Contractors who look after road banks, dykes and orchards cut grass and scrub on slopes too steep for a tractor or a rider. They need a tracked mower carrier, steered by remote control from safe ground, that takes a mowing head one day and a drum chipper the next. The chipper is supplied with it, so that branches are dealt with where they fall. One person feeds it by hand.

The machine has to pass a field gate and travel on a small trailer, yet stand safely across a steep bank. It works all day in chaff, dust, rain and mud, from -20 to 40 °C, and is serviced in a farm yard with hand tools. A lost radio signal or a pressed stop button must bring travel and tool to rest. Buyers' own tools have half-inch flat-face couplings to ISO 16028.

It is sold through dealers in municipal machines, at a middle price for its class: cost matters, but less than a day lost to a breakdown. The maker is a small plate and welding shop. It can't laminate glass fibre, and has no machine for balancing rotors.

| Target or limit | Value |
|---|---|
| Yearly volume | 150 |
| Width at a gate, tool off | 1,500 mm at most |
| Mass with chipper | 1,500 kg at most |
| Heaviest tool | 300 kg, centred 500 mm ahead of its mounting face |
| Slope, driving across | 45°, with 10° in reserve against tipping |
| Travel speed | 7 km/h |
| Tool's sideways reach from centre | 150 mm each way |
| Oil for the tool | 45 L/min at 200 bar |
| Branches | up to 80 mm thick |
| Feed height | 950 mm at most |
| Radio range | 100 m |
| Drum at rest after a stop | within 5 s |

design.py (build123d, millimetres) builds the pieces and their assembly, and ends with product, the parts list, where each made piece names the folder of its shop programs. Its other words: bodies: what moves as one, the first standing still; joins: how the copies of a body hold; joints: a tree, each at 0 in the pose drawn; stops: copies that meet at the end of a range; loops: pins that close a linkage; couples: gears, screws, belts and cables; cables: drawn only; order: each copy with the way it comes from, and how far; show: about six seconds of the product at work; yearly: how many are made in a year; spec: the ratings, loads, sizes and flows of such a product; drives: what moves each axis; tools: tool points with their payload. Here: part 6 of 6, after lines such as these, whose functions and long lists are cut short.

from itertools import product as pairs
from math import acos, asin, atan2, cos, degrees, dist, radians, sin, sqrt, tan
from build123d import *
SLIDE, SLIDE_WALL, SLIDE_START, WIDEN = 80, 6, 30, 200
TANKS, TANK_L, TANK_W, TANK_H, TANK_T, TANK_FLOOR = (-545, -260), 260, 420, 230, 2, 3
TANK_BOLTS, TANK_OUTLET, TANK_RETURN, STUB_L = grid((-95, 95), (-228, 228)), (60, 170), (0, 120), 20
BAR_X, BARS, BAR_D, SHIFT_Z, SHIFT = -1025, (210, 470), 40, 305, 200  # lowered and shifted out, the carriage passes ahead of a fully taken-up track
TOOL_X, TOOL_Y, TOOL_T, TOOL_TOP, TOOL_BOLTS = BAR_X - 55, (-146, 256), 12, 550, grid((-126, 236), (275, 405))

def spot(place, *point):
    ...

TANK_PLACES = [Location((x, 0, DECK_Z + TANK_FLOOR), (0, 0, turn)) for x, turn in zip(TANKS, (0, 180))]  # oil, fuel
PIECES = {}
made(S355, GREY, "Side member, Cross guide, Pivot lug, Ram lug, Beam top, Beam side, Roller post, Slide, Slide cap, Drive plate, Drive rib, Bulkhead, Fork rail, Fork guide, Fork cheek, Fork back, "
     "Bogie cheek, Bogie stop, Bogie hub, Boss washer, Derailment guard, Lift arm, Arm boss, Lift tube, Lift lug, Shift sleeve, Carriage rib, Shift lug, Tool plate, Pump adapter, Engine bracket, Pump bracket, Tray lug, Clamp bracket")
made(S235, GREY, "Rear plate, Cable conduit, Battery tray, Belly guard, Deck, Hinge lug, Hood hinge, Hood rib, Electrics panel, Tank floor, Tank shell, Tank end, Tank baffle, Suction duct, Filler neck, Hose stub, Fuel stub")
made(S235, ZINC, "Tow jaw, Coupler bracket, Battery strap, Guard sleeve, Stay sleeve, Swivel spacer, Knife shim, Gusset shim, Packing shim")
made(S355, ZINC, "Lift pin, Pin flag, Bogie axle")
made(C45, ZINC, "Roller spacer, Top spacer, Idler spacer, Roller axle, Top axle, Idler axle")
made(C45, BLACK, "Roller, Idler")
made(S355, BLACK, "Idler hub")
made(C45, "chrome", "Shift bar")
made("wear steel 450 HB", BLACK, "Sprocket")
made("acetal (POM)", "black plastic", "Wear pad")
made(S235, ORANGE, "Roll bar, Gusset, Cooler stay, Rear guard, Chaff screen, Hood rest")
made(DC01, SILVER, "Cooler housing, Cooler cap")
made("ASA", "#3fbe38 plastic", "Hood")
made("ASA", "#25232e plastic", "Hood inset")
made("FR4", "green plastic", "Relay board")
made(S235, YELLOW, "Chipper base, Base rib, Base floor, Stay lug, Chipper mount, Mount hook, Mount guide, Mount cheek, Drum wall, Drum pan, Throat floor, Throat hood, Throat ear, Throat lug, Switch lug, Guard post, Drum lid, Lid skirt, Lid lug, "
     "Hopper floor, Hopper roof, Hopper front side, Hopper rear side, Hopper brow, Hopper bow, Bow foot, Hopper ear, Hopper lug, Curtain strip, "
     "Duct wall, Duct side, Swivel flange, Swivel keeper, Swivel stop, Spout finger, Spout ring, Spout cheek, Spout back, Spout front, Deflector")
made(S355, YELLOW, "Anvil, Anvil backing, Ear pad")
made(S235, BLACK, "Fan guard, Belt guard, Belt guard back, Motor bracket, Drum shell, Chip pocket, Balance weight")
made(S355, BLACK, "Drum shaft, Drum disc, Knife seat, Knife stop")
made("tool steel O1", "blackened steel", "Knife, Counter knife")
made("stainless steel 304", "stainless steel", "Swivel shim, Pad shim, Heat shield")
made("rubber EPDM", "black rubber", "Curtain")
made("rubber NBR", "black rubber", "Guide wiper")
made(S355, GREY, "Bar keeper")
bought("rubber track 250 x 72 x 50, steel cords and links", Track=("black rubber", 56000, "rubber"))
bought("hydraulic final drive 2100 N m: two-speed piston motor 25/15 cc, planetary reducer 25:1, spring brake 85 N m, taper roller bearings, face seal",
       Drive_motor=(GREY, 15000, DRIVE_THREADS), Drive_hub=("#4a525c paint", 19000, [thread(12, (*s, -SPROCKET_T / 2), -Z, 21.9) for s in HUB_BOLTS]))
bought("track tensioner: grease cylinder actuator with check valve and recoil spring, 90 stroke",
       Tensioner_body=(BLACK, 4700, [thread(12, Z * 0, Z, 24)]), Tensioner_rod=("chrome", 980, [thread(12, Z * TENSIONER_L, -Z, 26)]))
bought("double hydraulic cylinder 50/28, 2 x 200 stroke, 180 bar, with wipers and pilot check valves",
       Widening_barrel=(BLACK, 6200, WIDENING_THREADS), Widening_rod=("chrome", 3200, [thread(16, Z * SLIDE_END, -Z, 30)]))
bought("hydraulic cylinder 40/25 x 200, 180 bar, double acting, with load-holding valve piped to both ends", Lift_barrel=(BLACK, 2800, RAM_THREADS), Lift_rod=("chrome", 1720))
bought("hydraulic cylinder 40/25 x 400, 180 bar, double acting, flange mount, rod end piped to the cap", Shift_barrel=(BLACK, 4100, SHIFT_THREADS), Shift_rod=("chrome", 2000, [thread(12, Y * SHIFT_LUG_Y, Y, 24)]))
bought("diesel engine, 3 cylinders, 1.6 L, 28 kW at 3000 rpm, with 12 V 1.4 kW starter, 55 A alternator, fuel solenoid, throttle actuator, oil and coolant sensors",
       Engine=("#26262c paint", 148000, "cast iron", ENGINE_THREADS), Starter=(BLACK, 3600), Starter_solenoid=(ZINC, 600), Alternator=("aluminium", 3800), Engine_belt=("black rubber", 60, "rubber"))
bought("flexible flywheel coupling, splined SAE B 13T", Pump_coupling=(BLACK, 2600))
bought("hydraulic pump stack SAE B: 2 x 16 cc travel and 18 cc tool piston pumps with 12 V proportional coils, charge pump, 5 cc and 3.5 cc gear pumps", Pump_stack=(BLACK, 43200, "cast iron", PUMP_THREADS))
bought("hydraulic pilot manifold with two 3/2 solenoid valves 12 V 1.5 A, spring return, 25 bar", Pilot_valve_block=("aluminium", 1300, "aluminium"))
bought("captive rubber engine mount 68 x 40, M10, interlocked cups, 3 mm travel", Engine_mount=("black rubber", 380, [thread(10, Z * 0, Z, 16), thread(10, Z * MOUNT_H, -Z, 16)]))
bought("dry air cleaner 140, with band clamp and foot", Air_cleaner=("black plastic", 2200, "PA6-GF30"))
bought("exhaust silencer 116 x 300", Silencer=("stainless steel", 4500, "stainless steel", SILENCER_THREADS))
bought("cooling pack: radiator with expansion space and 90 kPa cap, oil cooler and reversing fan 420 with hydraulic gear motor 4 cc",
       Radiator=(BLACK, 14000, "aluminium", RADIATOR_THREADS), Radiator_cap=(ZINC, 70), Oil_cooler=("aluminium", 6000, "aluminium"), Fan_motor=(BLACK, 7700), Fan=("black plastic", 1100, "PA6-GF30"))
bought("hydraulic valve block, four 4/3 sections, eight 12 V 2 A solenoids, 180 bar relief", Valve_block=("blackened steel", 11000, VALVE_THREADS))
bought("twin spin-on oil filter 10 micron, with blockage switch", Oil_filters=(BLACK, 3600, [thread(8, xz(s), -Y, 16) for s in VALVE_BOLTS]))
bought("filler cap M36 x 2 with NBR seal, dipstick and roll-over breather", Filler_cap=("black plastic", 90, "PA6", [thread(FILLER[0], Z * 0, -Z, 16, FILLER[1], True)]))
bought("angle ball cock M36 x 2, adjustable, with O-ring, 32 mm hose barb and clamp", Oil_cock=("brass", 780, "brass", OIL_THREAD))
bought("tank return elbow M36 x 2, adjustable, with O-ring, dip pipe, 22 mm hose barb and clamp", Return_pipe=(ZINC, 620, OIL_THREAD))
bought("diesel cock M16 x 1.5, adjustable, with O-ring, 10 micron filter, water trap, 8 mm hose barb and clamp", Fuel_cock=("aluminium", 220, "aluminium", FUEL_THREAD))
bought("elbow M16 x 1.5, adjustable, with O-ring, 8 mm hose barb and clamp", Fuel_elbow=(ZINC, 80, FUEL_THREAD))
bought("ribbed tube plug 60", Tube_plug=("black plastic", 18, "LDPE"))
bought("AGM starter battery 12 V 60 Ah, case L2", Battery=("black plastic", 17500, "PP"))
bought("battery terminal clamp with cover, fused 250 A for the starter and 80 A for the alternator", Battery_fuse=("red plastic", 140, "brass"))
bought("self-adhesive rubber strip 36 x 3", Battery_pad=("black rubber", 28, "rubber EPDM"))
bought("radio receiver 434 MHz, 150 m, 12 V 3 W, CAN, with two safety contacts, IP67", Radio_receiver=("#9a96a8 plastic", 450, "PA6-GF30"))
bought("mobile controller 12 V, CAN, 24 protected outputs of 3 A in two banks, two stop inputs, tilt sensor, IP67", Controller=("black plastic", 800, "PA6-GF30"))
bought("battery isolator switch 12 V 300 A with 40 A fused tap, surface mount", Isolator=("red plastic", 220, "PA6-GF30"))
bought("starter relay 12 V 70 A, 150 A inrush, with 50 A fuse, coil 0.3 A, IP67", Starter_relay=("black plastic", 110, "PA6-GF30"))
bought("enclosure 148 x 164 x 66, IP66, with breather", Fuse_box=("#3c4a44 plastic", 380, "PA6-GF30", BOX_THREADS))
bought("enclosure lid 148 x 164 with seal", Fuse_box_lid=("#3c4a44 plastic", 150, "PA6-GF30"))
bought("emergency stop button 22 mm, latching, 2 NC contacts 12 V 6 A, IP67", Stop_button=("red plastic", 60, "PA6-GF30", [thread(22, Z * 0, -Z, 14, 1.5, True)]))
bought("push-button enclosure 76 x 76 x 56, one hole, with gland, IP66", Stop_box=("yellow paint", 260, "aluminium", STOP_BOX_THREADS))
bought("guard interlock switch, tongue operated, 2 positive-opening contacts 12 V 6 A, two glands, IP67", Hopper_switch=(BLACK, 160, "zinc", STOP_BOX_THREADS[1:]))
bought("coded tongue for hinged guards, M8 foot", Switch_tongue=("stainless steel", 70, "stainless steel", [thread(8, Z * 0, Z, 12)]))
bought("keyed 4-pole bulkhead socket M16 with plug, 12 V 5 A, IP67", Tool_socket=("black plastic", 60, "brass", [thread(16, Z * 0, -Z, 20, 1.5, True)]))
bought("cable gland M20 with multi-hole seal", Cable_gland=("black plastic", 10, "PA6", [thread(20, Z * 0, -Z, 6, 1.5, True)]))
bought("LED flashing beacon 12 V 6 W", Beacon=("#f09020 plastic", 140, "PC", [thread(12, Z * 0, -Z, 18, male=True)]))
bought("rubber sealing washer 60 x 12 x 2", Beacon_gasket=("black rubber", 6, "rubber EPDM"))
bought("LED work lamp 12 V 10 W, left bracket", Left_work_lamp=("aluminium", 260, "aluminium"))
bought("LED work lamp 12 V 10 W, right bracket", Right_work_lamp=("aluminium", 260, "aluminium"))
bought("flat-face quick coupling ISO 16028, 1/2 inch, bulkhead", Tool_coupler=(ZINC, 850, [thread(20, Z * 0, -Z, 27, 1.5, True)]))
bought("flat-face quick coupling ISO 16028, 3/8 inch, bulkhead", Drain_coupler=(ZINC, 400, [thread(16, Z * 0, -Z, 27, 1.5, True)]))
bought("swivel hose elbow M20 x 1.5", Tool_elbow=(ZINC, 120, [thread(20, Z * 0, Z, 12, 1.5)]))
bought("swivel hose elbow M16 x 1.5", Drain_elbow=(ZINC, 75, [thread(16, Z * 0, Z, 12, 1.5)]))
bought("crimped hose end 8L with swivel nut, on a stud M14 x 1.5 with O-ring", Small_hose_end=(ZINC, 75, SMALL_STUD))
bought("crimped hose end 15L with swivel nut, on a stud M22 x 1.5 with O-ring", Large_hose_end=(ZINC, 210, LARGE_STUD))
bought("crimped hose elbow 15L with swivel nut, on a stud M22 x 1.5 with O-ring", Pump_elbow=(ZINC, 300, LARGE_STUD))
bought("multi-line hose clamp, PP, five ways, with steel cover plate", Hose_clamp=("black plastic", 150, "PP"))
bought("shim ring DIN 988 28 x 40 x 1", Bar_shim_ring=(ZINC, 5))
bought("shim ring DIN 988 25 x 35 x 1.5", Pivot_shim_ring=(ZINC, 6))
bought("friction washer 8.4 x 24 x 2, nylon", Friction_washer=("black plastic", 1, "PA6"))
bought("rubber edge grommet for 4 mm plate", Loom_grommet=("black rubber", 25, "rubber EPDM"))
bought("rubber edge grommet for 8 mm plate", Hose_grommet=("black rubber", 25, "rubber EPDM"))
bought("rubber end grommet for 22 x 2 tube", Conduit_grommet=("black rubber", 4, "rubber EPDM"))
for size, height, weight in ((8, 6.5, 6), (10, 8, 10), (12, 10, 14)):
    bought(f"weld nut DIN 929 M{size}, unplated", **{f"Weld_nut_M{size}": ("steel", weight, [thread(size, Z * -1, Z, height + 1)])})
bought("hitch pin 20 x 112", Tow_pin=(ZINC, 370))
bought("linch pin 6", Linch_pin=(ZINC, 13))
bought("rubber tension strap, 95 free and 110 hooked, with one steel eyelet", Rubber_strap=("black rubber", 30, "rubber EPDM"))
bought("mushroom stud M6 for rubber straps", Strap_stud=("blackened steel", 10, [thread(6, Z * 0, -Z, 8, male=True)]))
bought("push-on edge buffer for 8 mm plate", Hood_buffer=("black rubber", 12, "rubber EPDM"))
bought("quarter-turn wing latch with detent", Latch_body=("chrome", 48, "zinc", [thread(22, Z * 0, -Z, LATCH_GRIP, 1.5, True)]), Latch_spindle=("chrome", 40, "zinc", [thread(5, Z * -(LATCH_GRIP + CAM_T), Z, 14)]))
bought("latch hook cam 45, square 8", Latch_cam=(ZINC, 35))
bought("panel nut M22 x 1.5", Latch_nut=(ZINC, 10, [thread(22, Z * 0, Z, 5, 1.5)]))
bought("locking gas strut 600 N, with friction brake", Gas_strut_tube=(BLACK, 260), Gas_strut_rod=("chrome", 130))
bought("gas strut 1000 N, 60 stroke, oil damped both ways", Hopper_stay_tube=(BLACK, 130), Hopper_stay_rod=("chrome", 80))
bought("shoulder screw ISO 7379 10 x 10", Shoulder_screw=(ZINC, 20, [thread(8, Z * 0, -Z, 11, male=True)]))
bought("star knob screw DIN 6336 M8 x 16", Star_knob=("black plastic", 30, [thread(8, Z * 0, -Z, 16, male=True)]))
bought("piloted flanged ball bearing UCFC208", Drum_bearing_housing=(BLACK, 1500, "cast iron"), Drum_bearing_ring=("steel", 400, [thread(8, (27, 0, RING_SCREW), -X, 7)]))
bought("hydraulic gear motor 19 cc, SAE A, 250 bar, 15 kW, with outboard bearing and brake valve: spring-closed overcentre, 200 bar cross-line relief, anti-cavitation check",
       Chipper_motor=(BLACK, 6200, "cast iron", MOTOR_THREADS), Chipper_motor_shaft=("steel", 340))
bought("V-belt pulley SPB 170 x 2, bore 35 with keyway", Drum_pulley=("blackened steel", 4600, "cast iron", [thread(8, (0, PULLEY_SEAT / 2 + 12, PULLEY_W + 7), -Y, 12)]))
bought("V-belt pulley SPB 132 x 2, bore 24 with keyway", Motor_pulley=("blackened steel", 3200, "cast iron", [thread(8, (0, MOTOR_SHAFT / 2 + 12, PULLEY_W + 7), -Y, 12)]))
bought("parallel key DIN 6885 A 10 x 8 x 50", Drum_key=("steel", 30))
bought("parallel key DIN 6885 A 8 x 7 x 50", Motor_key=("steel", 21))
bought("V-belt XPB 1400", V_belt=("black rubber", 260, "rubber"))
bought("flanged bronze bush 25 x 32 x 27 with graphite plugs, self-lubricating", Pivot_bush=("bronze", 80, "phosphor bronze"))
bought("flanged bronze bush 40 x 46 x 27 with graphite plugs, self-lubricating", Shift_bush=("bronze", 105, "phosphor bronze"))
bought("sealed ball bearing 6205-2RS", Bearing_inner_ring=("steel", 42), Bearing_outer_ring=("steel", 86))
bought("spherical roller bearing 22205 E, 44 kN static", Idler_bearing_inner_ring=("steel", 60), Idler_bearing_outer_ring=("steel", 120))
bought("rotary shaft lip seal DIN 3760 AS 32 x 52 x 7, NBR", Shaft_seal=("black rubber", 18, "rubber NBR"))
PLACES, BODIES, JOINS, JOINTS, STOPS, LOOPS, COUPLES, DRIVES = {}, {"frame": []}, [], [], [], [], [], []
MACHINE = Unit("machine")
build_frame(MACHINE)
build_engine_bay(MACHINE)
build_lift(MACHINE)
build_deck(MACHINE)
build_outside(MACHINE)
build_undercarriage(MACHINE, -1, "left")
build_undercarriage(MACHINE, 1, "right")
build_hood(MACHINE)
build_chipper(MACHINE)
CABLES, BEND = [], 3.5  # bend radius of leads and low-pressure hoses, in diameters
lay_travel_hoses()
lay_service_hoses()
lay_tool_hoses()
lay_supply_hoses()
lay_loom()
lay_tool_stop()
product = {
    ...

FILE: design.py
    "pieces": PIECES,
    "bodies": BODIES,
    "joins": JOINS,  # welds are MIG fillets; the chaff screen is spot welded, the weld nuts are tacked
    "joints": JOINTS,
    "stops": STOPS,
    "loops": LOOPS,
    "couples": COUPLES,
    "drives": DRIVES,
    "tools": [{"on": "Tool plate-1", "at": [TOOL_X, 0, 450], "payload_kg": 300}],  # the heaviest tool; the chipper is drawn as well
    # Rails, all 12 V from the 60 Ah battery and the 55 A alternator, which charges it through an 80 A fuse on the post. All loads hang on the post's 250 A fuse and the isolator.
    # Engine and frame are earthed, and every other lead has its own return core.
    #   Starter: 250 A for seconds, 35 mm2, straight from the isolator. Its solenoid, 45 A to pull in and 9 A to hold: 6 mm2, through the starter relay and its 50 A fuse.
    #   Relay board: 40 A tap of the isolator, 6 mm2 with ring lugs to J1 (M4), and from J2 (M5) to the battery's minus.
    #   LOGIC, F4 3 A: controller and, over the CAN lead, the receiver (0.6 A), from J7.
    #   VALVES, F1 15 A behind K1: the controller's first bank, 10 A at most, on two pins of J3 with 1.3 mm2 each.
    #     Lift, side shift, left widening and right widening: two outputs and coils each, one at a time (4 x 2 A), one lead a section; the fan's reversing valve (2 A).
    #   SAFE, F2 15 A behind K2: the second bank, 10.7 A at most, on two more pins of J3.
    #     Left and right pump, ahead and astern, and tool pump (5 outputs, 3 x 1.2 A); brake and speed valves (2 x 1.5 A); throttle actuator (2 A);
    #     fuel solenoid (1.2 A); beacon (0.5 A); coils of K3 (0.05 A, J7) and of the starter relay (0.3 A, J7 to J4). That makes 21 of the 24 outputs.
    #   LAMPS, F3 5 A behind K3: work lamps (0.8 A each, J5, J6).
    # Controller inputs: oil pressure and coolant temperature (in the throttle's lead), filter switch, both stop channels (J7), its own tilt sensor.
    # Once the nose dips past a set angle, the controller refuses to drive on and allows only the way back. The angle is still to be worked out.
    # The track brakes' valve has current only while a travel stick is off centre; without it the springs close both brakes.
    # Stop, in two channels through the receiver's safety contacts, the carrier's button (J8), and the hopper's switch and two buttons (J9; other tools bridge them in their plug).
    #   The first holds K1 and K2. The second goes to the controller, which turns its outputs off.
    #   Either stops the fuel and the starter, centres the pumps, shuts the valves and sets the track brakes; with its feed gone, the chipper motor's brake valve stops the drum.
    #   A bank that stays live after a stop shows a welded relay, and the controller refuses to start.
    "cables": CABLES,
    "order": MACHINE.steps,
    "show": [{"move": {"left sprocket": -360, "right sprocket": -360, "lift": 22, "fan": 1440}, "seconds": 2},
             {"move": {"left widening": WIDEN, "right widening": WIDEN, "side shift": SHIFT, "fan": 2880}, "seconds": 1.5},
             {"move": {"lift": 0, "spout": -90, "fan": 3600}, "seconds": 1.5},
             {"move": {"chipper motor": 3600, "fan": 5040}, "seconds": 1.5, "steady": True}],
    "spec": {"grams": 1175000, "volts": 12, "use": "vehicle, outdoor",
             "mates": [["Sprocket-1", "PCD 232"], ["Drive plate-1", "PCD 192"]],
             "flows": [{"of": fluid, "bar": 0.05, "in": tuple(spot(tank, *TANK_RETURN, TANK_H + 15)), "out": tuple(spot(tank, *TANK_OUTLET, -18)), "bore": bore}
                       for fluid, tank, bore in zip(("oil", "diesel"), TANK_PLACES, (18, 5))]},
}
